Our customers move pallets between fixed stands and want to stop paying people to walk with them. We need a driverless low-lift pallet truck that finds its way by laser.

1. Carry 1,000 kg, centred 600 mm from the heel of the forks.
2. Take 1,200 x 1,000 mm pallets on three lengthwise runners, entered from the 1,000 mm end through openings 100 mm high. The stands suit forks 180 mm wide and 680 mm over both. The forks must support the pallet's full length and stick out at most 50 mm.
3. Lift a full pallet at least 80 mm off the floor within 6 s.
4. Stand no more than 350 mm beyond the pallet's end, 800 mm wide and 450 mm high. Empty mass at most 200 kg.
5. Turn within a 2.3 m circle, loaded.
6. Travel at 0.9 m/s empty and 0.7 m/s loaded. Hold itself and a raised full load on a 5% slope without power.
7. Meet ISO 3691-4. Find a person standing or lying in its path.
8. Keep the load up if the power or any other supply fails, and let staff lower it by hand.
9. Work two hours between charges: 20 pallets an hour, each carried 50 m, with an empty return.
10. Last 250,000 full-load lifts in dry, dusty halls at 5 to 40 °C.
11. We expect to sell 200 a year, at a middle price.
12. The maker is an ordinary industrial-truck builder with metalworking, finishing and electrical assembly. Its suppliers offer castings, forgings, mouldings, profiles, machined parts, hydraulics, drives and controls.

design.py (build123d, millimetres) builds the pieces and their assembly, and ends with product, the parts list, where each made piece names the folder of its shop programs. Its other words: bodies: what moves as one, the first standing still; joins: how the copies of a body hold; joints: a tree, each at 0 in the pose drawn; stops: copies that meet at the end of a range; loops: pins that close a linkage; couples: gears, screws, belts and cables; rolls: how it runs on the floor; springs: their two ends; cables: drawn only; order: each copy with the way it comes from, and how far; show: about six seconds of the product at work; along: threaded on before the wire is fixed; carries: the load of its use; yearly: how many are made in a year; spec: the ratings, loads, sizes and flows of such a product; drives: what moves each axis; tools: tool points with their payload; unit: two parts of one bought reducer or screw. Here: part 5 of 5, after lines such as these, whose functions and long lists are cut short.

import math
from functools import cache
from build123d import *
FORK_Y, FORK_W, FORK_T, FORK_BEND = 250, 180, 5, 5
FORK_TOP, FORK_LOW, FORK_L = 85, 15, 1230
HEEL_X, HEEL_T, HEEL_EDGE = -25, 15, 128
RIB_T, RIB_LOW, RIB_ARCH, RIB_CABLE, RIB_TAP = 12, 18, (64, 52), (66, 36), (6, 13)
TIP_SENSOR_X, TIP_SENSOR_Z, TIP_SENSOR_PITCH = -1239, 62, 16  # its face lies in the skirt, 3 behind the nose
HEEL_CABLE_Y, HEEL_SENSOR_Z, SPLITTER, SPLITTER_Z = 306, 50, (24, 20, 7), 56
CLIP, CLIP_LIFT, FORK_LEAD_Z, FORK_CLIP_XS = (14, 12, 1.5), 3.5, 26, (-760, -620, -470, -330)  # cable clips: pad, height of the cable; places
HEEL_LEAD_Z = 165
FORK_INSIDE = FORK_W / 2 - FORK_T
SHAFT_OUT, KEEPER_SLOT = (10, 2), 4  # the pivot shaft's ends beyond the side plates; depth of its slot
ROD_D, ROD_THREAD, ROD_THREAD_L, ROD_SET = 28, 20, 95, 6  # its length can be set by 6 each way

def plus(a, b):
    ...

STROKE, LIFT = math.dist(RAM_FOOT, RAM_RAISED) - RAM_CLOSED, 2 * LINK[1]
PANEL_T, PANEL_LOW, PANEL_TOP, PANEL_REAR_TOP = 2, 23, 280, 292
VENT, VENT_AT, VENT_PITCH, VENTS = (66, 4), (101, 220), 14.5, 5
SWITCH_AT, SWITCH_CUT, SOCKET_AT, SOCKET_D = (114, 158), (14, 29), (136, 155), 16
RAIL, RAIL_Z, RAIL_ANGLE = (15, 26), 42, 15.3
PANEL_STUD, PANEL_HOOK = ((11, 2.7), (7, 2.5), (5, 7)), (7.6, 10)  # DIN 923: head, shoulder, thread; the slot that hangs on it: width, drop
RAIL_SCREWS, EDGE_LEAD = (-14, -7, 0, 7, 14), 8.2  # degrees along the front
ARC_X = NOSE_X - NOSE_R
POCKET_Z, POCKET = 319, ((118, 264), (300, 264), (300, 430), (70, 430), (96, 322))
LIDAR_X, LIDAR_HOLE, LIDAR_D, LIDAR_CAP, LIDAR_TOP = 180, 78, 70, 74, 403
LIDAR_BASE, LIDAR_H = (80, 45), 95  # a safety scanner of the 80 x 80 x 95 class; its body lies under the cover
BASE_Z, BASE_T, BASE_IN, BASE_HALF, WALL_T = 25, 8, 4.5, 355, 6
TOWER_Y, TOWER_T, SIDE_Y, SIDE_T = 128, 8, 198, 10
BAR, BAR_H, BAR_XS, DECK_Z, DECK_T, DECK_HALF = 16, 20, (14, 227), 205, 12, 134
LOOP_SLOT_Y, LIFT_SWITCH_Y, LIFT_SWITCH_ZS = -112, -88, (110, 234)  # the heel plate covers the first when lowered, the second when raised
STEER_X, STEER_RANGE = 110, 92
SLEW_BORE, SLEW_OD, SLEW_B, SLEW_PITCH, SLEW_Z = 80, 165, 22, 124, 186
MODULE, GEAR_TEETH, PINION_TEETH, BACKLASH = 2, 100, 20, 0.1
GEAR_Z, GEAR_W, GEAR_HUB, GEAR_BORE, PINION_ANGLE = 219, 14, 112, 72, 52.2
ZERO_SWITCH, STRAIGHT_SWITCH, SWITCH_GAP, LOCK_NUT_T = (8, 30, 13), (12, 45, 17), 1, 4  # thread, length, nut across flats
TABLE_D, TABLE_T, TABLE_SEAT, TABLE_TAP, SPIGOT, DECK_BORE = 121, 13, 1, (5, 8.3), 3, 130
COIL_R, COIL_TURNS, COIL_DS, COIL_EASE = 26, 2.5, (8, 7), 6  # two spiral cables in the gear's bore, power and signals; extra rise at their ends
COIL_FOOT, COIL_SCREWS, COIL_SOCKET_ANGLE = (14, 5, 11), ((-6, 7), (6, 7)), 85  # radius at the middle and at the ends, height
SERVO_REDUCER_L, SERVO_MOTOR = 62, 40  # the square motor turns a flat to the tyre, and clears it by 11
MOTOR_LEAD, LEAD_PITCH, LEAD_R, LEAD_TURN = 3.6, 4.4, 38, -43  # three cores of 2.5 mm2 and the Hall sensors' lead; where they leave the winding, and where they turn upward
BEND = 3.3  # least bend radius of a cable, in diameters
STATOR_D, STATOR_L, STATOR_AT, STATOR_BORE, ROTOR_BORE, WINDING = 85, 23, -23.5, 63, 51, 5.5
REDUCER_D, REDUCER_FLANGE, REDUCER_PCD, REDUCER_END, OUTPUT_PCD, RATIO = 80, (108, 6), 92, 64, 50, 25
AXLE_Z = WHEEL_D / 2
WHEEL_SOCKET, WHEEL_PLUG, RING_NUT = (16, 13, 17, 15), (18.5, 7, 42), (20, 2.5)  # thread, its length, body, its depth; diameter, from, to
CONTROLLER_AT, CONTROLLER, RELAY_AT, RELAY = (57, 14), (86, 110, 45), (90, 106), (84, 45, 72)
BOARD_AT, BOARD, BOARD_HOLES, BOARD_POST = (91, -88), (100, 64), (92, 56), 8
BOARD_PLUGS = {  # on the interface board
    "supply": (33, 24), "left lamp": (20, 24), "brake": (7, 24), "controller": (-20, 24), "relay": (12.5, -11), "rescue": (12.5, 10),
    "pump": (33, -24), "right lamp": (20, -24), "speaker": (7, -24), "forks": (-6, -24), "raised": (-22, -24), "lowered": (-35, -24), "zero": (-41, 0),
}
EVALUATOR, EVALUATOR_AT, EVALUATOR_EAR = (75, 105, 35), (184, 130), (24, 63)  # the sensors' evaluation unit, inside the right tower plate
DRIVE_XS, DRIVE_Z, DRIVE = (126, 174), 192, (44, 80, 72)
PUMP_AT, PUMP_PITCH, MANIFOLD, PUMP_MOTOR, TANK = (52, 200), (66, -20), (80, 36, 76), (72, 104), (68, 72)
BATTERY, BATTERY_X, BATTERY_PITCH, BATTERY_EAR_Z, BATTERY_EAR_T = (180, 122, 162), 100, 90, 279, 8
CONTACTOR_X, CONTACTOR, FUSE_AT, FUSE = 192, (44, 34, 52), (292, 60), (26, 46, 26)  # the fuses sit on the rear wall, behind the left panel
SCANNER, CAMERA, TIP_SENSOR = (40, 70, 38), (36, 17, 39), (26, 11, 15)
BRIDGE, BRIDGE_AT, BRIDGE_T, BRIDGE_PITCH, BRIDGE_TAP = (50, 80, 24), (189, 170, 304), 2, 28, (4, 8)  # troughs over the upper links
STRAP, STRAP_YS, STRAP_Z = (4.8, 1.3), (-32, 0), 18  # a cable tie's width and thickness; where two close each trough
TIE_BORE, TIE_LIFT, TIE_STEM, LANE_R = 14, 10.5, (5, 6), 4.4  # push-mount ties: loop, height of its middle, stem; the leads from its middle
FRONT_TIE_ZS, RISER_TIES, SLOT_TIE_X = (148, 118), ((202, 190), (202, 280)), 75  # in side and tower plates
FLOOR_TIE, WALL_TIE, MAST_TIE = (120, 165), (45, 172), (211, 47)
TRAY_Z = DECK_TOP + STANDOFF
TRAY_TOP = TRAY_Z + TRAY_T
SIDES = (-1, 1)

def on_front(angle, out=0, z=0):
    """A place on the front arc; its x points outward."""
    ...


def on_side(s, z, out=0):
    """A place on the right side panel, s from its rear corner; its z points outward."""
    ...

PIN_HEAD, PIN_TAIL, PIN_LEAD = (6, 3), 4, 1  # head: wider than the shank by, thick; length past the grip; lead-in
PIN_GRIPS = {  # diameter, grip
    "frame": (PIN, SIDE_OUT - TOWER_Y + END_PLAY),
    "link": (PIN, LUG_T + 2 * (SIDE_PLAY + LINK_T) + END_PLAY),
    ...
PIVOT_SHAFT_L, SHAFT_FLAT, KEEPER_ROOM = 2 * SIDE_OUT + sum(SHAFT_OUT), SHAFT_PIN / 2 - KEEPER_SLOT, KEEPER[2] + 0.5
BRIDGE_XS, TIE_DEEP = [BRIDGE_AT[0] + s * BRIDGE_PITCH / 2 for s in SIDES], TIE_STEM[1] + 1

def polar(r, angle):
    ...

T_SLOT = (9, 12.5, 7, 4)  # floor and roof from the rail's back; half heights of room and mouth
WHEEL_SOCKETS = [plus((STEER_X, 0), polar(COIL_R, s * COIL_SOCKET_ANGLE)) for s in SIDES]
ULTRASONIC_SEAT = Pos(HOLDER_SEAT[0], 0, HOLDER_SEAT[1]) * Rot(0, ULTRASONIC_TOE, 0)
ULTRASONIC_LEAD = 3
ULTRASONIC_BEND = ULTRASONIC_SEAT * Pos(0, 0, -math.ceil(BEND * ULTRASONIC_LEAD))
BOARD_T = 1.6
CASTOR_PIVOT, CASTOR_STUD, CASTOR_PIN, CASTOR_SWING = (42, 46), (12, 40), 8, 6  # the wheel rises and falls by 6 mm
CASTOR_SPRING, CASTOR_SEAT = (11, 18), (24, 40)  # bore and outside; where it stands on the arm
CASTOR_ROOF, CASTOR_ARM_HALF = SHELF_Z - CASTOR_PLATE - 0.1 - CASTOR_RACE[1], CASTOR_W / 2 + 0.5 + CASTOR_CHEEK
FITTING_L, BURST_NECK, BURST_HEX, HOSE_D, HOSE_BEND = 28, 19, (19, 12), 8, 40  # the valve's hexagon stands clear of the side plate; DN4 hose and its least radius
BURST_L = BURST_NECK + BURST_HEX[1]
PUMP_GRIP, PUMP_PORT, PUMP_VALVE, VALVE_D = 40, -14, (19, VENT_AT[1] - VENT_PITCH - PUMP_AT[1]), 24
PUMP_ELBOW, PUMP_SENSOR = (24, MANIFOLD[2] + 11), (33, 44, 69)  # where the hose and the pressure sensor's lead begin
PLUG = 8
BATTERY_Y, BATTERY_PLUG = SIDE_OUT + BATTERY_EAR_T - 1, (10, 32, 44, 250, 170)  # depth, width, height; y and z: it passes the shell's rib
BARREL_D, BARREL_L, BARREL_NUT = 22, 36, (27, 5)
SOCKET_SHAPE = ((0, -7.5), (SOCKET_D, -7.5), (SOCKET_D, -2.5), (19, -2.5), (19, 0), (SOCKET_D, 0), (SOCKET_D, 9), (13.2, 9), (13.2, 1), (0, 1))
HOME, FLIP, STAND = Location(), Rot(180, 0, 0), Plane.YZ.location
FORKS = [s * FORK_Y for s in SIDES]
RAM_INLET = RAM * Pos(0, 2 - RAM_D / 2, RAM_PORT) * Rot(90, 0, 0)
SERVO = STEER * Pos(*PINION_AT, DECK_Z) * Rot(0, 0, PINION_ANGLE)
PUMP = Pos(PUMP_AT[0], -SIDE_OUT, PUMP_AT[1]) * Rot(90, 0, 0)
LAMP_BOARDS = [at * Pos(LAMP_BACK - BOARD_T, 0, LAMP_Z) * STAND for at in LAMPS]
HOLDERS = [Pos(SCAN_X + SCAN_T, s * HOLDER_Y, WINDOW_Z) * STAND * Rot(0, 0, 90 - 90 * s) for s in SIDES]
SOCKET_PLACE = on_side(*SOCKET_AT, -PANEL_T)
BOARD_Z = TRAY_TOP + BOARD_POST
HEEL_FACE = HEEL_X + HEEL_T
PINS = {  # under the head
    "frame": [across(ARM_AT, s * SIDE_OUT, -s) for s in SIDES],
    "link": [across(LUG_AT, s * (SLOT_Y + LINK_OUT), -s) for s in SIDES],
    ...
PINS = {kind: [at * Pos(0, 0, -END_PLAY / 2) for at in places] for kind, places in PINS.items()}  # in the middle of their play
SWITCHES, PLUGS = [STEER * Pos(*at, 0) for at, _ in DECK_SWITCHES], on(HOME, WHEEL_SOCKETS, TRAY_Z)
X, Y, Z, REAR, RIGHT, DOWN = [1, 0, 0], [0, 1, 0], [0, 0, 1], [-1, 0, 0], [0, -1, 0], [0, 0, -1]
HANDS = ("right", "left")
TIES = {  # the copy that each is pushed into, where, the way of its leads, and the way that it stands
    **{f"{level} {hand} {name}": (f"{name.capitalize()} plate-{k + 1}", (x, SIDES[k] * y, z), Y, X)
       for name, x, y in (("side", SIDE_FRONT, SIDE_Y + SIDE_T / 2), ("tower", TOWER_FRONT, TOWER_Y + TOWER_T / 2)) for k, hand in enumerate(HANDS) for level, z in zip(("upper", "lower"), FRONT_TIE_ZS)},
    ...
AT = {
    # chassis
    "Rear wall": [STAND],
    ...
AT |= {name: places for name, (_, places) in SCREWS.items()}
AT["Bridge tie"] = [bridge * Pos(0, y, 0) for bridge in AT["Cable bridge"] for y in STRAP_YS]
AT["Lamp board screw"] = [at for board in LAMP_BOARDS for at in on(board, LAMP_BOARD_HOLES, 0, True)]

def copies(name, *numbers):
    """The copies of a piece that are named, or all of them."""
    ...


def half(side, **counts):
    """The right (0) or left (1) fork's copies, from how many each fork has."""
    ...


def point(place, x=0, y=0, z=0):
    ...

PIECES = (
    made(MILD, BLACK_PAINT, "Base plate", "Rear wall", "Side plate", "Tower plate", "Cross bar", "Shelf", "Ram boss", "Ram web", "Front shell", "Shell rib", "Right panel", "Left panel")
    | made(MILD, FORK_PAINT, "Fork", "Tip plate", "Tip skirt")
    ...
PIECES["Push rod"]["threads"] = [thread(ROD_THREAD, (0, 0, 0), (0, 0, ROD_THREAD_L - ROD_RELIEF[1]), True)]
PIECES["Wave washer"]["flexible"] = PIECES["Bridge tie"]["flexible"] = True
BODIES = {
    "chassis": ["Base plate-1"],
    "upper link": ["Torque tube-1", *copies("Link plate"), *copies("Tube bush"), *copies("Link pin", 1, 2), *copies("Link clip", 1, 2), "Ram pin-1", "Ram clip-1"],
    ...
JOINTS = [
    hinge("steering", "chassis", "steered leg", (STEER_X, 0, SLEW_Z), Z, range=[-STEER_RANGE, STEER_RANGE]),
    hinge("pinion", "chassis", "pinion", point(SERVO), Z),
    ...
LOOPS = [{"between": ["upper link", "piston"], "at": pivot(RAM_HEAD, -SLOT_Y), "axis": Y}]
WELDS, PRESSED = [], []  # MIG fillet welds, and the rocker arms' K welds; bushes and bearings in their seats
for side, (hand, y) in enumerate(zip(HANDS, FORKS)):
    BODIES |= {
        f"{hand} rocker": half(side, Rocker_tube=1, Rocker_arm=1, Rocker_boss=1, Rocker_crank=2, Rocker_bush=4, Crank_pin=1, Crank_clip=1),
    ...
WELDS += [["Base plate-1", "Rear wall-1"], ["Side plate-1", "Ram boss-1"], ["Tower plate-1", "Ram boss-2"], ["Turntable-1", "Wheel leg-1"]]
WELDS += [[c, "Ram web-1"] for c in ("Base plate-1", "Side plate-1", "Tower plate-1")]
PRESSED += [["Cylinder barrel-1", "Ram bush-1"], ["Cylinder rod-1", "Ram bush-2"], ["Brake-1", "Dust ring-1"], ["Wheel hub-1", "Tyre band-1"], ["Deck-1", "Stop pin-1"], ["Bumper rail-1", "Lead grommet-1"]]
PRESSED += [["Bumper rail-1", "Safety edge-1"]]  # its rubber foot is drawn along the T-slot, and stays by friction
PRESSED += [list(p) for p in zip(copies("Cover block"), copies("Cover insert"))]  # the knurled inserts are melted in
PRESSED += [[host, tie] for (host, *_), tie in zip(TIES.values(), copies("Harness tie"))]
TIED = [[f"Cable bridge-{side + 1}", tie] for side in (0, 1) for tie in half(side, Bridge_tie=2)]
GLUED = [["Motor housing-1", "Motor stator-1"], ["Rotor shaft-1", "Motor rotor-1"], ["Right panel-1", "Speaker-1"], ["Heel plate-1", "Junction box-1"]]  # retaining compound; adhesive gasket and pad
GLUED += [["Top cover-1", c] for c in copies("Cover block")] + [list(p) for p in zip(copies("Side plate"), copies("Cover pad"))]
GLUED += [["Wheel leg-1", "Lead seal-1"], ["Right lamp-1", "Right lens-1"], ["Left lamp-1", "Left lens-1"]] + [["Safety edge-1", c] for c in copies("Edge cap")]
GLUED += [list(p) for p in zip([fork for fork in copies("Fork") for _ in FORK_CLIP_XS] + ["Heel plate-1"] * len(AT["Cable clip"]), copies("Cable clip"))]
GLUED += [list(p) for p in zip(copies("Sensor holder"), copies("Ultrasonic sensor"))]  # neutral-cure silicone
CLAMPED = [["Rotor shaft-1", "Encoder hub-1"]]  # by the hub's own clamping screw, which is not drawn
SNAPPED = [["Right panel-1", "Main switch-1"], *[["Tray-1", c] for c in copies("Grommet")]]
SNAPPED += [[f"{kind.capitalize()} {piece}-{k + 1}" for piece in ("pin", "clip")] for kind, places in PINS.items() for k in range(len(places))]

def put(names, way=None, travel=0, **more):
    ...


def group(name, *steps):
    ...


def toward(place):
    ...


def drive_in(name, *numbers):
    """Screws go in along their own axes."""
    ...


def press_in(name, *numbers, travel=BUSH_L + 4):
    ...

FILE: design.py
def pin_up(kind, piece, k):
    """A pin, then its circlip from the other side."""
    way = toward(PINS[kind][k - 1])
    return [put(f"{piece}-{k}", [-v for v in way], PIN_GRIPS[kind][1] + PIN_TAIL + 2), put(f"{kind.capitalize()} clip-{k}", way, PIN_TAIL + 2)]


def fork_linkage(side):
    """Rocker, rod, lever and roller of one fork, built on the bench. The arm is welded and ground before the cranks stand in the way."""
    n, (a, b), hand, along = side + 1, (2 * side + 1, 2 * side + 2), HANDS[side], toward(AT["Push rod"][side])
    out, back = [0, SIDES[side], 0], [-v for v in along]
    return [
        group(f"{hand} rocker", put(f"Rocker tube-{n}"), put(f"Rocker arm-{n}", [0, -SIDES[side], 0], 25), *[put(f"Rocker crank-{k}", out, 120) for k in (a, b)[::SIDES[side]]], put(f"Rocker boss-{n}", [0, -SIDES[side], 0], 60), *press_in("Rocker bush", *range(4 * side + 1, 4 * side + 5))),
        group(f"{hand} lever", put(f"Lever tube-{n}"), put(half(side, Lever_plate=2), [0.707, 0, -0.707], 40), *press_in("Lever bush", a, b)),
        group(f"{hand} yoke", put(f"Yoke block-{n}"), put(f"Yoke bar-{a}", RIGHT, 20), put(f"Yoke bar-{b}", Y, 20), put(f"Yoke bush-{a}", RIGHT, 20), put(f"Yoke bush-{b}", Y, 20)),
        group(f"{hand} rod", put(f"Push rod-{n}"), put(f"Rod eye-{a}", along, 20), put(f"Rod eye-{b}", along, 20), *press_in("Eye bush", a, b), put(f"Rod nut-{n}", back, ROD_THREAD_L), put(f"@{hand} yoke", back, 70), put(f"Jam nut-{n}", back, 20)),
        group(f"{hand} roller", put(half(side, Roller_core=1, Roller_tread=1)), put([f"Roller inner ring-{a}", f"Roller outer ring-{a}"], RIGHT, 20), put(f"Roller spacer-{n}", Y, 60), put([f"Roller inner ring-{b}", f"Roller outer ring-{b}"], Y, 20)),
        group(
            f"{hand} linkage", put(f"@{hand} lever"), put(f"@{hand} roller", Z, 90), put(half(side, Roller_shim=2), Z, 70), put(f"Roller axle-{n}", out, 100), *drive_in("Axle set screw", a, b),
            put(f"@{hand} rod", DOWN, 70), *pin_up("yoke", "Yoke pin", n), put(f"@{hand} rocker", Z, 70), *pin_up("crank", "Crank pin", n),
        ),
        group(f"{hand} sleeved roller", put(f"Entry roller-{n}"), put(f"Entry sleeve-{n}", out, 45)),
        group(f"{hand} entry", put(f"Entry bracket-{n}"), put(f"@{hand} sleeved roller", DOWN, 40), *drive_in("Entry bolt", n), put(f"Entry nut-{n}", Y, 15)),
    ]


TIE_NUMBERS = {name: k + 1 for k, name in enumerate(TIES)}
ORDER = [
    put("Base plate-1"), put("Rear wall-1", Z, 20), put(copies("Tower plate"), Z, 20), put("Ram boss-2", RIGHT, 20), put("Ram web-1", Z, 20), put(copies("Cross bar"), Z, 30),
    group("bossed side", put("Side plate-1"), put("Ram boss-1", Y, 20)), put("@bossed side", RIGHT, 60), put("Side plate-2", Y, 60), put("Shelf-1", RIGHT, 40), put("Shelf-2", Y, 40),
    group("cylinder", put(["Cylinder barrel-1", "Cylinder rod-1"]), *press_in("Ram bush", 1, 2)), put("@cylinder", JOINTS[5]["axis"], 330), *pin_up("foot", "Foot pin", 1),
    put("Fuse box-1", Y, 90), *drive_in("Fuse screw"), *drive_in("Panel screw"),
    *[put(half(side, Castor_plate=1, Castor_fork=1, Castor_arm=1, Castor_spring=1, Castor_wheel=1), DOWN, 100) for side in (0, 1)], *drive_in("Castor screw"),
    put("Contactor-1", Z, 330), *drive_in("Contactor screw"), put("Converter-1", X, 120), *drive_in("Converter screw"),
    put("Evaluation unit-1", path=[[0, 20, 0], [-20, 0, 0], [0, 0, 280]]), put(copies("Evaluation unit screw"), path=[[0, 50, 0], [0, 0, 280]]),
    *drive_in("Harness tie", *(k for name, k in TIE_NUMBERS.items() if name != "slot" and "mast" not in name)), put(copies("Harness tie", TIE_NUMBERS["slot"]), path=[[0, 0, TIE_DEEP], [0, 20, 0]]),
    group(
        "rotor", put("Rotor shaft-1"), put("Motor rotor-1", Y, 70), put(["Rotor inner ring-1", "Rotor outer ring-1"], RIGHT, 65), put(["Rotor inner ring-2", "Rotor outer ring-2"], Y, 35),
        put(copies("Shaft key"), DOWN, 10),
    ),
    group("stator", put("Motor housing-1"), put("Wave washer-1", RIGHT, 60), put(["Motor stator-1", *copies("Motor winding")], RIGHT, 50)),
    group("wheel", put("Wheel hub-1"), put(["Tyre band-1", "Tyre-1"], Y, 60), put(["Wheel inner ring-1", "Wheel outer ring-1"], RIGHT, 25), put(["Wheel inner ring-2", "Wheel outer ring-2"], Y, 25)),
    group(
        "wheel unit", put("Turntable-1"), put("Wheel leg-1", DOWN, 10),
        put("@rotor", Y, 100), put("@stator", Y, 80), *drive_in("Housing screw"), put("Lead seal-1", in_place="poured"), put("@wheel", Y, 100), put(["Reducer case-1", "Reducer input-1", "Reducer output-1"], Y, 25), *drive_in("Reducer screw"),
        put("Drive cap-1", Y, 50), *drive_in("Hub screw"), *drive_in("Output screw"), put(["Brake-1", "Brake disc-1"], RIGHT, 50), *drive_in("Brake screw"), put("Dust ring-1", RIGHT, 50), put(["Encoder-1", "Encoder hub-1"], RIGHT, 12), *drive_in("Encoder screw"),
        put("Coil foot-1", Z, 10), *drive_in("Coil screw"),
    ),
    group(
        "drive module", put("Deck-1"), put("Stop pin-1", Z, 20), put(["Slewing outer ring-1", "Slewing inner ring-1"], DOWN, 10), *drive_in("Slewing screw"), put("@wheel unit", DOWN, 10),
        put(["Steering servo-1", "Steering servo shaft-1"], DOWN, 30), *drive_in("Servo screw"), put("Pinion key-1", toward(SERVO * STAND), 6), put("Steering gear-1", Z, 30), *drive_in("Gear screw"),
        put("Pinion-1", Z, 30), put("Pinion washer-1", Z, 10), *drive_in("Pinion screw"), put(["Zero switch-1", "Straight switch-1"], DOWN, 15), put(["Zero nut-1", "Straight nut-1"], DOWN, 35),
    ),
    *fork_linkage(0), *fork_linkage(1),
    *[group(f"{hand} fork", put(f"Fork-{side + 1}"), put(half(side, Doubler=4), DOWN, 70), put(f"Tip plate-{side + 1}", REAR, 20), put(f"Tip skirt-{side + 1}", DOWN, 20)) for side, hand in enumerate(HANDS)],
    group(
        "forks", put("Heel plate-1"), put(copies("Lift lug"), X, 25), put(["@right fork", "@left fork"], REAR, 20), put(copies("Lug bush", 1), RIGHT, 25), put(copies("Lug bush", 2), Y, 25),
        put(copies("Fork rib"), DOWN, 70), *drive_in("Rib screw"), put(copies("Tip sensor"), path=[[8, 0, 0], [0, 0, -30]]), *drive_in("Sensor screw"), put(["Pallet sensor-1", "Junction box-1"], X, 20), put(["@right entry", "@left entry"], DOWN, 70), *drive_in("Entry screw"),
        put(["@right linkage", "@left linkage"], DOWN, 130), put(copies("Fork pin", 1, 2), RIGHT, FORK_W + 5), put(copies("Fork pin", 3, 4), Y, FORK_W + 5), *drive_in("Pin set screw"),
        *[put(clip, toward(at), 8) for clip, at in zip(copies("Cable clip"), AT["Cable clip"])],
    ),
    put("@forks", path=[[0, 0, 13], [-130, 0, 0]]), *pin_up("frame", "Frame pin", 1), *pin_up("frame", "Frame pin", 2),
    *[group(f"{hand} sensor", put(f"Sensor holder-{side + 1}"), put(f"Ultrasonic sensor-{side + 1}", toward(AT["Ultrasonic sensor"][side]), 15)) for side, hand in enumerate(HANDS)],
    group("scanner", put("Scanner bracket-1"), put(["Scanner-1", "Scanner window-1"], X, 50), put("Camera-1", X, 50), *drive_in("Scanner screw"), put(["@right sensor", "@left sensor"], X, 50), *drive_in("Holder screw")),
    put("@scanner", X, 60), *drive_in("Bracket screw"),
    put("Lift switch-1", path=[[30, 0, 0], [0, 0, 200]]), put("@drive module", Z, 350), *drive_in("Deck screw"), put("Lift switch-2", path=[[15, 0, 0], [0, 0, 100]]),
    group("upper link", put("Torque tube-1"), put("Link plate-2", RIGHT, 70), put("Link plate-1", RIGHT, 30), put("Link plate-3", Y, 70), put("Link plate-4", Y, 30), *press_in("Tube bush", 1, 2)),
    put("@upper link", Z, 180), put("Pivot shaft-1", Y, PIVOT_SHAFT_L + 2), put("Shaft keeper-1", path=[[-KEEPER_SLOT - 2, 0, 0], [0, -20, 0]]), *drive_in("Keeper screw"),
    *pin_up("link", "Link pin", 1), *pin_up("link", "Link pin", 2), *pin_up("ram", "Ram pin", 1),
    put("Burst valve-1", RIGHT, 30), put("Hose end-1", RIGHT, 15), put("Power pack-1", RIGHT, 150), *drive_in("Pump screw"), put(copies("Servo drive", 1, 2), RIGHT, 150), *drive_in("Drive screw"),
    group("lidar", put("Lidar bracket-1"), put(["Lidar base-1", "Lidar window-1", "Lidar cap-1"], Z, 10), *drive_in("Lidar screw"), *drive_in("Harness tie", *(TIE_NUMBERS[f"{hand} mast"] for hand in HANDS))),
    group(
        "tray", put("Tray-1"), put(["Power socket-1", "Signal socket-1"], DOWN, 20), put(copies("Ring nut"), Z, 15), put(copies("Grommet"), Z, 10), put(copies("Cover post"), Z, 10), *drive_in("Post screw"), put(copies("Board standoff"), Z, 10), put(["Controller-1", "Safety relay-1", "Interface board-1"], Z, 20),
        *drive_in("Box screw"), *drive_in("Board screw"), put("@lidar", Z, 20), *drive_in("Mast screw"),
    ),
    put(copies("Tray standoff"), Z, 15), put("@tray", Z, 120), *drive_in("Tray screw"), put(["Power plug-1", "Signal plug-1"], Z, 100),
    put(copies("Cable bridge"), Z, 50), *drive_in("Bridge screw"), put(copies("Bridge tie"), in_place="tied"),
    *[group(f"{hand} lamp", put(f"{hand.capitalize()} lamp-1"), put(f"{hand.capitalize()} lens-1", toward(LAMP_BOARDS[side]), 10), put(f"Lamp board-{side + 1}", toward(LAMP_BOARDS[side] * FLIP), 10), *drive_in("Lamp board screw", 2 * side + 1, 2 * side + 2)) for side, hand in enumerate(HANDS)],
    group(
        "front", put("Front shell-1"), put(copies("Shell rib"), REAR, 120), put("Bumper rail-1", X, 20), *drive_in("Rail screw"), put("Lead grommet-1", toward(on_front(EDGE_LEAD) * Rot(0, -90, 0)), 15),
        put("Safety edge-1", X, 10, turn={"at": [ARC_X, 0, RAIL_Z], "axis": Z, "angle": 2 * RAIL_ANGLE + 1}), *drive_in("Edge cap"), put(["@right lamp", "@left lamp"], Z, 70), *drive_in("Lamp screw"),
    ),
    put("@front", X, 120), *drive_in("Shell foot screw"), *drive_in("Shell top screw"), put("Battery-1", Z, 260), *drive_in("Battery screw"),
    group(
        "right side", put("Right panel-1"), put("Main switch-1", toward(SOCKET_PLACE), 25), put(["Charging socket-1", "Speaker-1"], toward(SOCKET_PLACE * FLIP), 15), put("Socket nut-1", toward(SOCKET_PLACE), 12),
    ),
    *[put(panel, path=[[0, 0, PANEL_HOOK[1]], [0, s * 50, 0]]) for s, panel in zip(SIDES, ("@right side", "Left panel-1"))], *drive_in("Panel foot screw"), put(copies("Cover pad"), Z, 10),
    group(
        "cover", put("Top cover-1"), put(copies("Cover block"), X, 20), put(copies("Cover insert"), REAR, 20), *[put(half(side, Stop_button=1, Stop_head=1), Z, 45) for side in (0, 1)],
        put(["Key switch-1", "Key ring-1", *copies("Key blade", 1, 2), *copies("Key bow", 1, 2)], Z, 45), put(["Start button-1", "Start cap-1"], Z, 45), put(copies("Control nut"), DOWN, 40),
    ),
    put("@cover", Z, 150), *drive_in("Cover screw"), *drive_in("Top screw"),
]

# ---------------------------------------------------------------- cables and hose
def cable(d, finish, through):
    return {"d": d, "finish": finish, "through": [[name, [round(v, 2) for v in p], [round(v, 3) for v in way]] for name, p, way in through]}


def wired(d, finish, body, *corners, radius=None):
    """A cable along corners, each rounded to its least radius or more. A corner may name the body that carries it and those after it."""
    points, bodies = [Vector(*c[:3]) for c in corners], []
    for corner in corners:
        bodies.append(body := corner[3] if len(corner) > 3 else body)
    ways = [(b - a).normalized() for a, b in zip(points, points[1:])]
    through = [(bodies[0], points[0], ways[0])]
    for on_body, p, a, b in zip(bodies[1:], points[1:], ways, ways[1:]):
        run = max((radius or BEND * d) * math.tan(math.radians(a.get_angle(b)) / 2), d)
        through += [(on_body, p - a * run, a), (on_body, p + b * run, b)]
    through.append((bodies[-1], points[-1], ways[-1]))
    return cable(d, finish, through)


def beside(corners, step):
    """The corners of a lead that runs beside others; step leads to it at their start."""
    points, steps = [Vector(*c) for c in corners], [Vector(*step)]
    ways = [(b - a).normalized() for a, b in zip(points, points[1:])]
    for a, b in zip(ways, ways[1:] + ways[-1:]):
        steps.append(steps[-1] - a * (steps[-1].dot(a + b) / a.dot(a + b)))
    return [tuple(p + s) for p, s in zip(points, steps)]


def abreast(d, finishes, step, body, *corners):
    """Single cores side by side; step leads from one to the next at their start."""
    return [wired(d, finish, body, *beside(corners, Vector(*step) * (k - (len(finishes) - 1) / 2))) for k, finish in enumerate(finishes)]


def laid(bundle, lane):
    """A lead of a bundle; lane is its place round the bundle's middle, in degrees."""
    x, z = polar(LANE_R, lane)
    return beside(bundle, (x, 0, z))


def tied(name, *reaches):
    """Corners on the line through a tie's loop."""
    _, at, along, up = TIES[name]
    return [tuple(Vector(*at) + Vector(*up) * TIE_LIFT + Vector(*along) * reach) for reach in reaches]


def bridged(x, *ys):
    """Corners on a line through a cable bridge."""
    return [(x, y, BRIDGE_AT[2] + BRIDGE_T + STRAP_Z / 2) for y in ys]


def spiral(side, finish):
    """From one end of the coil foot up to its socket."""
    start, steps = -90 * SIDES[side], round(8 * COIL_TURNS)
    sweep = 360 * COIL_TURNS + SIDES[side] * (COIL_SOCKET_ANGLE - 90) - math.degrees(WHEEL_SOCKET[2] / 2 / COIL_R)
    low, high, first = COIL_Z + COIL_FOOT[2] / 2, TRAY_Z - WHEEL_SOCKET[3] + 6, math.degrees(COIL_FOOT[1] / COIL_R)

    def at(t):
        ease = COIL_EASE * (math.exp(8 * (t - 1)) - math.exp(-8 * t) + 1 - 2 * t)
        return Vector(*plus((STEER_X, 0), polar(COIL_R, start + first + (sweep - first) * t)), low + (high - low) * t + ease)

    return cable(COIL_DS[side], finish, [("steered leg" if 2 * k < steps else "chassis", at(k / steps), (at((k + 0.01) / steps) - at(k / steps)).normalized()) for k in range(steps + 1) if abs(2 * k + 1 - steps) > 1])


def twin(step, *corners):
    """Two thin cores, out and back."""
    return abreast(1.6, (RED, DARK), step, "chassis", *corners)


def from_board(plug, z):
    """Straight up from a plug of the interface board."""
    x, y = plus(BOARD_AT, BOARD_PLUGS[plug])
    return [(x, y, BOARD_Z + BOARD_T), (x, y, z)]


def fork_lead(s):
    """From a tip's photocell along the fork's outer wall, through the heel plate and over rocker and lug."""
    inside = ((TIP_SENSOR_X + TIP_SENSOR[0] / 2, 0, TIP_SENSOR_Z), (-1200, 0, TIP_SENSOR_Z), (-1165, 40, 60), (-1100, 45, 50), (-1000, *RIB_CABLE), (-920, *RIB_CABLE), (-880, FORK_INSIDE - CLIP_LIFT, FORK_LEAD_Z), (-290, FORK_INSIDE - CLIP_LIFT, FORK_LEAD_Z), (-255, *RIB_CABLE), (-200, *RIB_CABLE), (-110, 70, 28), (-50, HEEL_CABLE_Y - FORK_Y, 32))
    return [(x, s * (FORK_Y + y), z) for x, y, z in inside] + [(HEEL_RUN, s * y, z) for y, z in ((HEEL_CABLE_Y, 34), (HEEL_CABLE_Y, 110), (250, HEEL_LEAD_Z), (140, HEEL_LEAD_Z))]


def ultrasonic_lead(holder, z, y):
    """From a sensor's back down its holder's groove, along the bracket at the height z, and up into the evaluation unit at y."""
    bend = point(holder * ULTRASONIC_BEND)
    return wired(ULTRASONIC_LEAD, DARK, "chassis", point(holder * ULTRASONIC_SEAT), bend, (*bend[:2], z), (bend[0], y, z), (bend[0], y, EVALUATOR_AT[1] - EVALUATOR[1] / 2))


RED, DARK, GREY, ORANGE, YELLOW = "red rubber", "black rubber", "grey rubber", "orange rubber", "yellow rubber"
HEEL_RUN, DRIVE_TOP, DRIVE_FRONT = HEEL_FACE + CLIP_LIFT, DRIVE_Z + DRIVE[1] / 2 + PLUG, DRIVE_XS[1] + DRIVE[0] / 2
CONTROL_END, RELAY_FRONT, CONTROLLER_TOP = POCKET_Z - BARREL_L, RELAY_AT[0] + RELAY[0] / 2, TRAY_TOP + CONTROLLER[2] + PLUG
LAMP_PLUGS, HOSE_START, HOSE_END = [point(at) for at in LAMP_BOARDS], point(RAM_INLET, z=BURST_L + FITTING_L), point(PUMP, PUMP_PORT, *PUMP_ELBOW)

SPLITTER_SIDE, FUSE_FRONT, HOSE_TOP = LOOP_SLOT_Y + SPLITTER[0] / 2, WALL_T + FUSE[2] + PLUG, HOSE_END[2] + HOSE_BEND + 2
BATTERY_FRONT, WINDING_END, LEAD_Z = BATTERY_X + BATTERY[0] / 2 + BATTERY_PLUG[0], STATOR_AT - WINDING, AXLE_Z + LEAD_R
PRESSURE_PLUG, VALVE_PLUG = point(PUMP, *PUMP_SENSOR), point(PUMP, PUMP_VALVE[0], PUMP_VALVE[1] + VALVE_D / 2, MANIFOLD[2] + 20)
RELAY_SIDE, RELAY_TOP, LIDAR_BACK = RELAY_AT[1] - RELAY[1] / 2, TRAY_TOP + RELAY[2], LIDAR_X - LIDAR_BASE[0] / 2
COIL_Z, PLUG_TOP, SOCKET_BACK = SLEW_Z + SPIGOT, TRAY_Z + WHEEL_PLUG[2], SOCKET_SHAPE[0][1]

# Bundles. Ties and bridges carry them past the lift's links, and no lead lies in the room that these sweep.
FUSED = [*tied("slot", 14, -10), *tied("floor", SLOT_TIE_X - FLOOR_TIE[0], 26)]
FRONT = [*tied("upper left side", 12, -12), *tied("upper left tower", 12), *tied("upper right tower", -12), *tied("upper right side", 12, -12)]
RISER = [*tied("lower left tower", -14, 12), *tied("lower left side", -14, 22), *tied("lower riser", -16), *bridged(*tied("upper riser", 0)[0][:2], 120)]
ACROSS = [*bridged(BRIDGE_XS[1], -226, -120), *tied("right mast", -14), *tied("left mast", 14)]
RIGHT_BAY, LEFT_BAY = [bridged(BRIDGE_XS[0], s * 120, s * 226) for s in SIDES]
WALL = [*tied("left wall", 12), *tied("right wall", -12)]

# Supply rails
#   48 V, 40 A, 80 A for 10 s: battery (its protection board is woken by the main switch) -> slow 40 A fuse -> contactor -> traction drive -> steering drive -> power pack;
#   one 6 mm2 core out and one back, all the way. The contactor's resistor charges the drives before it closes.
#   24 V, 6 A: battery -> 5 A fuse -> converter -> interface board. There each branch is fused: relay 4 A, controller 2 A; the forks, each switch and each lamp 125 mA, self-resetting.
#   Charging, 58 V 5 A: socket -> the battery's fused charging port. The controller gives camera and low lidar 5 V, and each drive its encoder.
#   Rescue, 24 V 1 A: a hand battery on two more pins of that socket lifts the brake of a dead truck, through the interface board.
# Loads
#   Traction motor, 18 A and 51 A peak, in 3 x 2.5 mm2, and its encoder: traction drive (the front one). They, the Hall sensors and the brake cross the steering
#   in two spiral cables, which bend by a tenth more or less at full lock and end in sockets on the tray.
#   Steering servo, 4.5 A and 13 A peak, with its encoder: steering drive, one hybrid cable with 3 x 0.75 mm2. Both drives take CAN from the controller.
#   Power pack, 16 A: its own starter; starter and lowering valve, 0.8 A each, brake, 0.83 A, and both lamps: switches on the interface board.
#   Lift switches, zero switch, tip and pallet sensors: 24 V inputs of the controller, through that board. Loudspeaker: the controller's amplifier, through that board.
#   Both lidars' data, camera and pressure sensor: controller. It sets down again a load that weighs over 1,100 kg.
#   Both ultrasonic sensors: their evaluation unit. It takes 24 V, 0.15 A from the relay's branch, in the yellow cable that brings its OSSDs back.
#   The battery reports charge, temperature and warnings to the controller by CAN: at 20% the truck takes no new load, and at a warning it sets its load down.
# Safety relay
#   Inputs of their own: stop buttons and key, two channels; two OSSDs each of the safety scanner on top, of both ultrasonic sensors and of the straight switch; the edge's 8.2 kilohm; start button;
#   the contactor's mirror contact; the charging socket's pilot pins, which every plug bridges; and two speeds, the encoder's and the Hall sensors'. It trips if these differ.
#   Outputs: safe torque off of both drives, two channels, also while a plug is in the socket; the contactor's coil; HOLD for the brake; the fields of scanner and ultrasonic sensors;
#   SAFE for starter and lowering valve, only while the scanner finds nobody within 0.9 m of the body's front and sides, from where a hand would reach behind the heel plate.
#   The yellow cable takes safe torque off and 24 V to both drives, so the encoders keep their count through a stop, and brings the encoder's speed back.
#   Full speed is allowed only body first with the straight switch on, within 3 degrees. Steered further, or forks first, the relay trips above 0.3 m/s:
#   the loaded truck then stops within 100 mm.
#   The ultrasonic sensors find a person who lies under the scanner's plane: their fields reach 1.25 m, or 0.3 m while the relay holds the truck to 0.3 m/s.
#   After a stop or a turn it holds that speed for 1.2 m more, with the long fields on, until the pallet's front end has passed the ground beside the beams.
# Leads of several cores are drawn as one cable, and most end at their unit's case, without plugs
CABLES = [
    wired(HOSE_D, DARK, "barrel", HOSE_START, (HOSE_START[0], HOSE_END[1], HOSE_START[2]), (HOSE_START[0], HOSE_END[1], HOSE_TOP, "chassis"), (*HOSE_END[:2], HOSE_TOP), HOSE_END, radius=HOSE_BEND),  # oil hose
    # 48 V
    wired(5, RED, "chassis", (BATTERY_FRONT, 238, 152), (220, 238, 152), *laid(FRONT, 270)[:2], (212, 183, 137), (169, 175, 102), *laid(FUSED, 0)[::-1], (64, 261, 59), (54, 306, 60), (FUSE_FRONT, 306, 60)),
    wired(5, RED, "chassis", (FUSE_FRONT, 278, 56), (53, 278, 56), *laid(FUSED, 180), (149, 188, 125), (180, 170, 125), (180, 170, 93)),
    wired(5, RED, "chassis", (204, 170, 93), (204, 170, 99), (222, 165, 130), *laid(FRONT, 190)[2:], (206, -225, 156), (DRIVE_FRONT, -225, 156)),
    wired(5, DARK, "chassis", (BATTERY_FRONT, 240, 165), (217, 240, 165), *laid(FRONT, 350), (217, -233, 159), (DRIVE_FRONT, -233, 159)),
    *abreast(5, (RED, DARK), (0, 6, 0), "chassis", (170, -269, DRIVE_TOP), (170, -269, 258), (130, -269, 258), (130, -269, DRIVE_TOP)),
    *abreast(5, (RED, DARK), (0, 6, 0), "chassis", (116, -247, DRIVE_TOP), (116, -247, 264), (88, -247, 264)),
    wired(3, RED, "chassis", (FUSE_FRONT, 278, 64), (47, 278, 64), *laid(FUSED, 90), (140, 146, 57), (140, 146, 104)),
    wired(3, DARK, "chassis", (BATTERY_FRONT, 237, 157), (219, 237, 157), *laid(FRONT, 180)[:2], (207, 164, 177), (205, 150, 175), (205, 150, 166)),
    wired(4, DARK, "chassis", (BATTERY_FRONT, 237, 169), (211, 237, 169), *laid(FRONT, 120), (217, -223, 153), (186, -281, 147), point(SOCKET_PLACE, 0, -4, -12), point(SOCKET_PLACE, 0, -4, SOCKET_BACK)),  # charging
    *twin((0, 0, 2), (BATTERY_FRONT, 237, 189), (210, 237, 189), *laid(FRONT, 60), (223, -218, 160), (196, -288, 169), point(on_side(*SWITCH_AT), z=-22), point(on_side(*SWITCH_AT), z=-18)),  # main switch
    # motors, encoder, Hall sensors and brake
    *abreast(MOTOR_LEAD, [ORANGE] * 3 + [GREY], (LEAD_PITCH, 0, 0), "steered leg", *[(STEER_X, y, z) for y, z in ((WINDING_END, LEAD_Z), (LEAD_TURN, LEAD_Z), (LEAD_TURN, 177), (-14, 177), (-14, COIL_Z))]),
    wired(3, GREY, "steered leg", (110, -90, 103), (110, -90, 138), (108, -50, 156), (108, -47, 174), (108, -22, COIL_Z)),
    wired(3, RED, "steered leg", (115.5, -68, 128), (115.5, -68, 142), (112, -50, 156), (112, -47, 174), (112, -22, COIL_Z)),
    spiral(0, ORANGE), spiral(1, GREY),
    wired(8, ORANGE, "chassis", (*WHEEL_SOCKETS[0], PLUG_TOP), (*WHEEL_SOCKETS[0], 315), (137, -57, 325), *bridged(BRIDGE_AT[0], -128, -218), (178, -236, 254), (178, -236, DRIVE_TOP)),
    wired(3, GREY, "chassis", (114, 22, PLUG_TOP), (114, 22, 301), (115, -9, 314), (127, -38, 315), *laid(RIGHT_BAY, 300), (166, -228, 265), (166, -228, DRIVE_TOP)),
    wired(3, RED, "chassis", (109, 24, PLUG_TOP), (109, 24, 305), (106, -24, 302), *from_board("brake", 285)[::-1]),
    wired(3, GREY, "chassis", (115, 28, PLUG_TOP), (115, 28, 301), (117, 44, 308), (117, RELAY_SIDE, 308)),
    wired(8, ORANGE, "chassis", (126, -275, DRIVE_Z - DRIVE[1] / 2), (126, -275, 130), (159, -279, 104), *tied("lower right side", -23, -2), *tied("lower right tower", -15, 2), (229, -62, 67), point(SERVO, y=-45, z=58 - DECK_Z), point(SERVO, y=-SERVO_MOTOR / 2, z=58 - DECK_Z)),
    # 24 V and signals
    wired(4, RED, "chassis", (218, 154, 112), (235, 154, 112), *laid(RISER, 0)[2:], *laid(ACROSS, 60)[:1:-1], (192, -66, 302), *from_board("supply", 290)[::-1]),
    wired(5, RED, "chassis", *from_board("relay", 292), (101, -39, 305), (100, 52, 308), (100, RELAY_SIDE, 308)),
    wired(5, GREY, "chassis", *from_board("controller", 326), (47, -26, 326), (47, -26, CONTROLLER_TOP)),
    wired(4, GREY, "chassis", (83, -14, CONTROLLER_TOP), (83, -14, 318), (112, -65, 345), *laid(RIGHT_BAY, 60), (168, -240, 275), (168, -240, DRIVE_TOP)),  # CAN
    wired(3, GREY, "chassis", (164, -258, DRIVE_TOP), (164, -258, 254), (130, -258, 254), (130, -258, DRIVE_TOP)),
    wired(3, GREY, "chassis", (195, 240, 192), (195, 240, 196), (*laid(RISER, 300)[4][:2], 276), *laid(RISER, 300)[5:], (148, 84, 321), (92, 48, 322), (83, 42, 315), (83, 42, CONTROLLER_TOP)),  # the battery's CAN
    wired(5, YELLOW, "chassis", (179, -250, DRIVE_TOP), (179, -250, 260), (190, -234, 307), *laid(ACROSS, 180), (138, 87, 291), (RELAY_FRONT, 87, 291)),
    wired(5, YELLOW, "chassis", (165, -249, DRIVE_TOP), (165, -249, 258), (130, -249, 258), (130, -249, DRIVE_TOP)),
    wired(5, GREY, "chassis", (LIDAR_BACK, 4, 326), (83, 4, 326), (83, 4, CONTROLLER_TOP)),  # the safety scanner's data
    wired(5, YELLOW, "chassis", (152, LIDAR_BASE[0] / 2, 317), (152, 46, 317), (129, 77, 317), (129, RELAY_SIDE, 317)),  # its 24 V, fields and OSSDs
    wired(4, GREY, "chassis", (78, RELAY_AT[1], RELAY_TOP), (78, RELAY_AT[1], 348), (78, 50, 326), (78, 50, CONTROLLER_TOP)),
    wired(3, GREY, "chassis", (225, 20, 76), (225, 56, 76), (237, 88, 78), (237, 98, 116), *laid(RISER, 60), (158, 72, 331), (121, 47, 330), (83, 26, 317), (83, 26, CONTROLLER_TOP)),  # low lidar
    wired(3, GREY, "chassis", (222, 18, 166), (222, 23, 166), (223, 85, 136), *laid(RISER, 120), (148, 65, 311), (110, 41, 320), (83, 34, 319), (83, 34, CONTROLLER_TOP)),  # camera
    ultrasonic_lead(HOLDERS[0], 66, -101), ultrasonic_lead(HOLDERS[1], 62, -117),
    wired(4.5, YELLOW, "chassis", (217, EVALUATOR[2] - TOWER_Y, 177), (217, 64, 177), (218, 88, 122), *RISER, (202, 104, 325), (RELAY_FRONT, 104, 325)),  # the evaluation unit's 24 V, fields and OSSDs
    wired(3, GREY, "chassis", point(on_front(EDGE_LEAD, T_SLOT[0] + 0.5, RAIL_Z)), point(on_front(EDGE_LEAD, -16, RAIL_Z)), (223, 184, 96), *laid(RISER, 240)[2:], (178, 115, 320), (RELAY_FRONT, 115, 320)),  # safety edge
    wired(4, GREY, "chassis", (192, 180, 85), (192, 180, 91), (206, 184, 106), *laid(RISER, 180)[2:], (185, 113, 310), (RELAY_FRONT, 113, 310)),  # contactor's coil and mirror contact
    wired(3, GREY, "chassis", (182, -304, CONTROL_END), (182, -304, 273), (184, -284, 272), *laid(ACROSS, 240), (172, 88, 296), (RELAY_FRONT, 88, 296)),
    wired(3, GREY, "chassis", (182, 304, CONTROL_END), (182, 304, 276), (182, 292, 271), *laid(LEFT_BAY, 60)[::-1], (163, 119, 319), (RELAY_FRONT, 119, 319)),
    *[wired(3, GREY, "chassis", (141, s * 305, CONTROL_END), (141, s * 305, 272), (173, s * 305, 272), (173, s * 305, CONTROL_END)) for s in SIDES],
    wired(3, GREY, "chassis", (136, -305, CONTROL_END), (136, -305, 272), (159, -285, 274), (203, -240, 308), *laid(ACROSS, 300), (179, 91, 293), (RELAY_FRONT, 91, 293)),  # key
    wired(3, GREY, "chassis", (136, 305, CONTROL_END), (136, 305, 272), (164, 284, 274), (166, 275, 280), *laid(LEFT_BAY, 180)[::-1], (157, 120, 315), (RELAY_FRONT, 120, 315)),  # start
    wired(3, GREY, "chassis", point(SOCKET_PLACE, 4, 2, SOCKET_BACK), point(SOCKET_PLACE, 4, 2, -13), (184, -296, 214), (198, -278, 238), (210, -235, 303), *laid(ACROSS, 0), (184, 86, 299), (RELAY_FRONT, 86, 299)),  # pilot
    wired(3, RED, "chassis", point(SOCKET_PLACE, 0, 4, SOCKET_BACK), point(SOCKET_PLACE, 0, 4, -14), (199, -281, 202), (199, -271, 220), (200, -247, 308), *laid(ACROSS, 120)[:2], (168, -102, 325), (138, -90, 314), *from_board("rescue", 283)[::-1]),
    wired(4, GREY, "chassis", *from_board("pump", 286), (157, -115, 309), *laid(RIGHT_BAY, 180), (121, -266, 292), (80, -298, 273), (*VALVE_PLUG[:2], 264), VALVE_PLUG),
    wired(3, GREY, "chassis", (83, -22, CONTROLLER_TOP), (83, -22, 319), (116, -81, 322), *laid(RIGHT_BAY, 120), (126, -260, 303), (100, -272, 274), (*PRESSURE_PLUG[:2], 248), PRESSURE_PLUG),
    *twin((2, 0, 0), *from_board("speaker", 283), (131, -117, 295), *laid(RIGHT_BAY, 240), (143, -257, 277), (126, -286, 253), (109, -319, 228), point(on_side(*VENT_AT, -PANEL_T - 20))),
    *twin((2, 0, 0), *from_board("right lamp", 282), (130, -109, 294), (199, -111, 317), *laid(ACROSS, 60)[1::-1], (207, -240, 312), point(LAMP_BOARDS[0], z=-14), LAMP_PLUGS[0]),
    *twin((2, 0, 0), *from_board("left lamp", 281), (118, -64, 294), (197, -52, 301), *laid(ACROSS, 120)[2:], *bridged(BRIDGE_AT[0], 104, 225), point(LAMP_BOARDS[1], z=-6), LAMP_PLUGS[1]),
    wired(3, GREY, "chassis", (15, -94.5, 234), (14, -100, 237), (26, -106, 250), (26, -106, 260), (37, -117, 289), *from_board("raised", 288)[::-1]),
    wired(3, GREY, "chassis", (24, LIFT_SWITCH_Y, LIFT_SWITCH_ZS[0]), (35, LIFT_SWITCH_Y, LIFT_SWITCH_ZS[0]), (34, -102, 188), (34, -102, 289), *from_board("lowered", 289)[::-1]),
    wired(3, GREY, "chassis", point(SWITCHES[0], z=GEAR_Z - SWITCH_GAP - ZERO_SWITCH[1]), point(SWITCHES[0], z=177), (31, -99, 177), (31, -99, 289), *from_board("zero", 289)[::-1]),
    wired(3, YELLOW, "chassis", point(SWITCHES[1], z=GEAR_Z - SWITCH_GAP - STRAIGHT_SWITCH[1]), point(SWITCHES[1], z=158), *WALL, (27, -101, 187), (27, -101, 312), (49, 28, 312), (56, 71, 312), (56, RELAY_SIDE, 312)),
    # the forks' leads meet in a junction box on the heel plate, and one loop crosses to the body, where it is tied at half the lift's height
    wired(3, GREY, "lift frame", *fork_lead(-1), (HEEL_RUN, LOOP_SLOT_Y, 130), (HEEL_RUN, LOOP_SLOT_Y, SPLITTER_Z + SPLITTER[1] / 2)),
    wired(3, GREY, "lift frame", *fork_lead(1), (HEEL_RUN, 30, SPLITTER_Z + 7), (HEEL_RUN, SPLITTER_SIDE, SPLITTER_Z + 7)),
    wired(3, GREY, "lift frame", (HEEL_RUN, -7, HEEL_SENSOR_Z), (HEEL_RUN, SPLITTER_SIDE, HEEL_SENSOR_Z)),
    wired(4, GREY, "chassis", *tied("loop", -4, 22), (*tied("loop", 22)[0][:2], 190), (31.5, -106, 190), (31.5, -106, 293), *from_board("forks", 293)[::-1]),
]
CABLES[-1]["through"][:0] = [["lift frame", [x, LOOP_SLOT_Y, SPLITTER_Z], X] for x in (HEEL_FACE + SPLITTER[2], 2 * WALL_T)]

PAYLOAD, LOAD_CENTRE = 1000, 600

product = {
    "name": "Laser-guided pallet robot, 1,000 kg",
    "yearly": 200,
    "pieces": PIECES,
    "bodies": BODIES,
    "joins": [[*pair, kind] for kind, pairs in (("weld", WELDS), ("press", PRESSED), ("glue", GLUED), ("clamp", CLAMPED), ("snap", SNAPPED), ("tie", TIED)) for pair in pairs],
    "joints": JOINTS,
    "loops": LOOPS,
    "stops": [{"joint": "lift", "at": 0, "between": ["Lift lug-1", "Rear wall-1"]}, {"joint": "lift", "at": STROKE, "between": ["Cylinder rod-1", "Cylinder barrel-1"]}]
    + [{"joint": f"{hand} castor arm", "at": s * CASTOR_SWING, "between": half(side, Castor_arm=1, Castor_fork=1)} for side, hand in enumerate(HANDS) for s in SIDES],
    "springs": [
        {"copy": f"Castor spring-{side + 1}", "from": [f"{hand} castor arm", point(at)], "to": [f"{hand} castor", point(at, z=CASTOR_ROOF - CASTOR_SEAT[1])]}
        for side, (hand, at) in enumerate(zip(HANDS, AT["Castor spring"]))
    ],
    "couples": [
        {"follows": "pinion", "drive": "steering", "ratio": -GEAR_TEETH / PINION_TEETH, "between": ["Pinion-1", "Steering gear-1"]},
        {"follows": "rotor", "drive": "traction", "ratio": RATIO, "between": ["Reducer input-1", "Reducer output-1"], "unit": True},
    ],
    "drives": [
        {"joint": "steering", "by": ["Steering servo-1", "Steering servo shaft-1"], "rated": 110, "peak": 220, "speed": 60},  # 0.48 N m x 50 x 5, less 8% in the gears
        {"joint": "traction", "by": ["Motor stator-1", "Motor rotor-1"], "rated": 56, "peak": 140, "speed": 720, "brake": True},  # 2.4 N m through 25:1; 3,000 rpm unloaded, and the tyre's grip allows 0.8 m/s with a load
        {"joint": "lift", "by": ["Cylinder barrel-1", "Cylinder rod-1"], "rated": 29400, "peak": 30400, "speed": 15.3, "brake": True},  # 150 bar, and the relief valve's 155; its brake is the pack's check valve
    ],
    "tools": [{"on": f"Fork-{k + 1}", "at": [HEEL_X - LOAD_CENTRE, y, FORK_TOP], "payload_kg": PAYLOAD / 2} for k, y in enumerate(FORKS)],
    "rolls": {
        "along": X,
        "wheels": [["traction", "Tyre-1"]] + [[f"{hand} {joint}", f"{piece}-{k + 1}"] for k, hand in enumerate(HANDS) for joint, piece in (("roller", "Roller tread"), ("castor wheel", "Castor wheel"))],
        "driven_by": "traction",
    },
    "carries": [{"on": copies("Fork"), "newtons": 9.81 * PAYLOAD}],
    "cables": CABLES,
    "order": ORDER,
    "show": [
        {"move": {"traction": -300}, "seconds": 1.2},
        {"move": {"lift": STROKE}, "seconds": 1.6},
        {"move": {"traction": 200}, "seconds": 1.6},
        {"move": {"steering": STEER_RANGE}, "seconds": 1},
        {"move": {"steering": 0}, "seconds": 0.8},
        {"move": {"lift": 0}, "seconds": 1.2},
    ],
    "spec": {"grams": 165000, "volts": 48, "watts": 1500, "size": [1548, 724, LIDAR_TOP]},
}
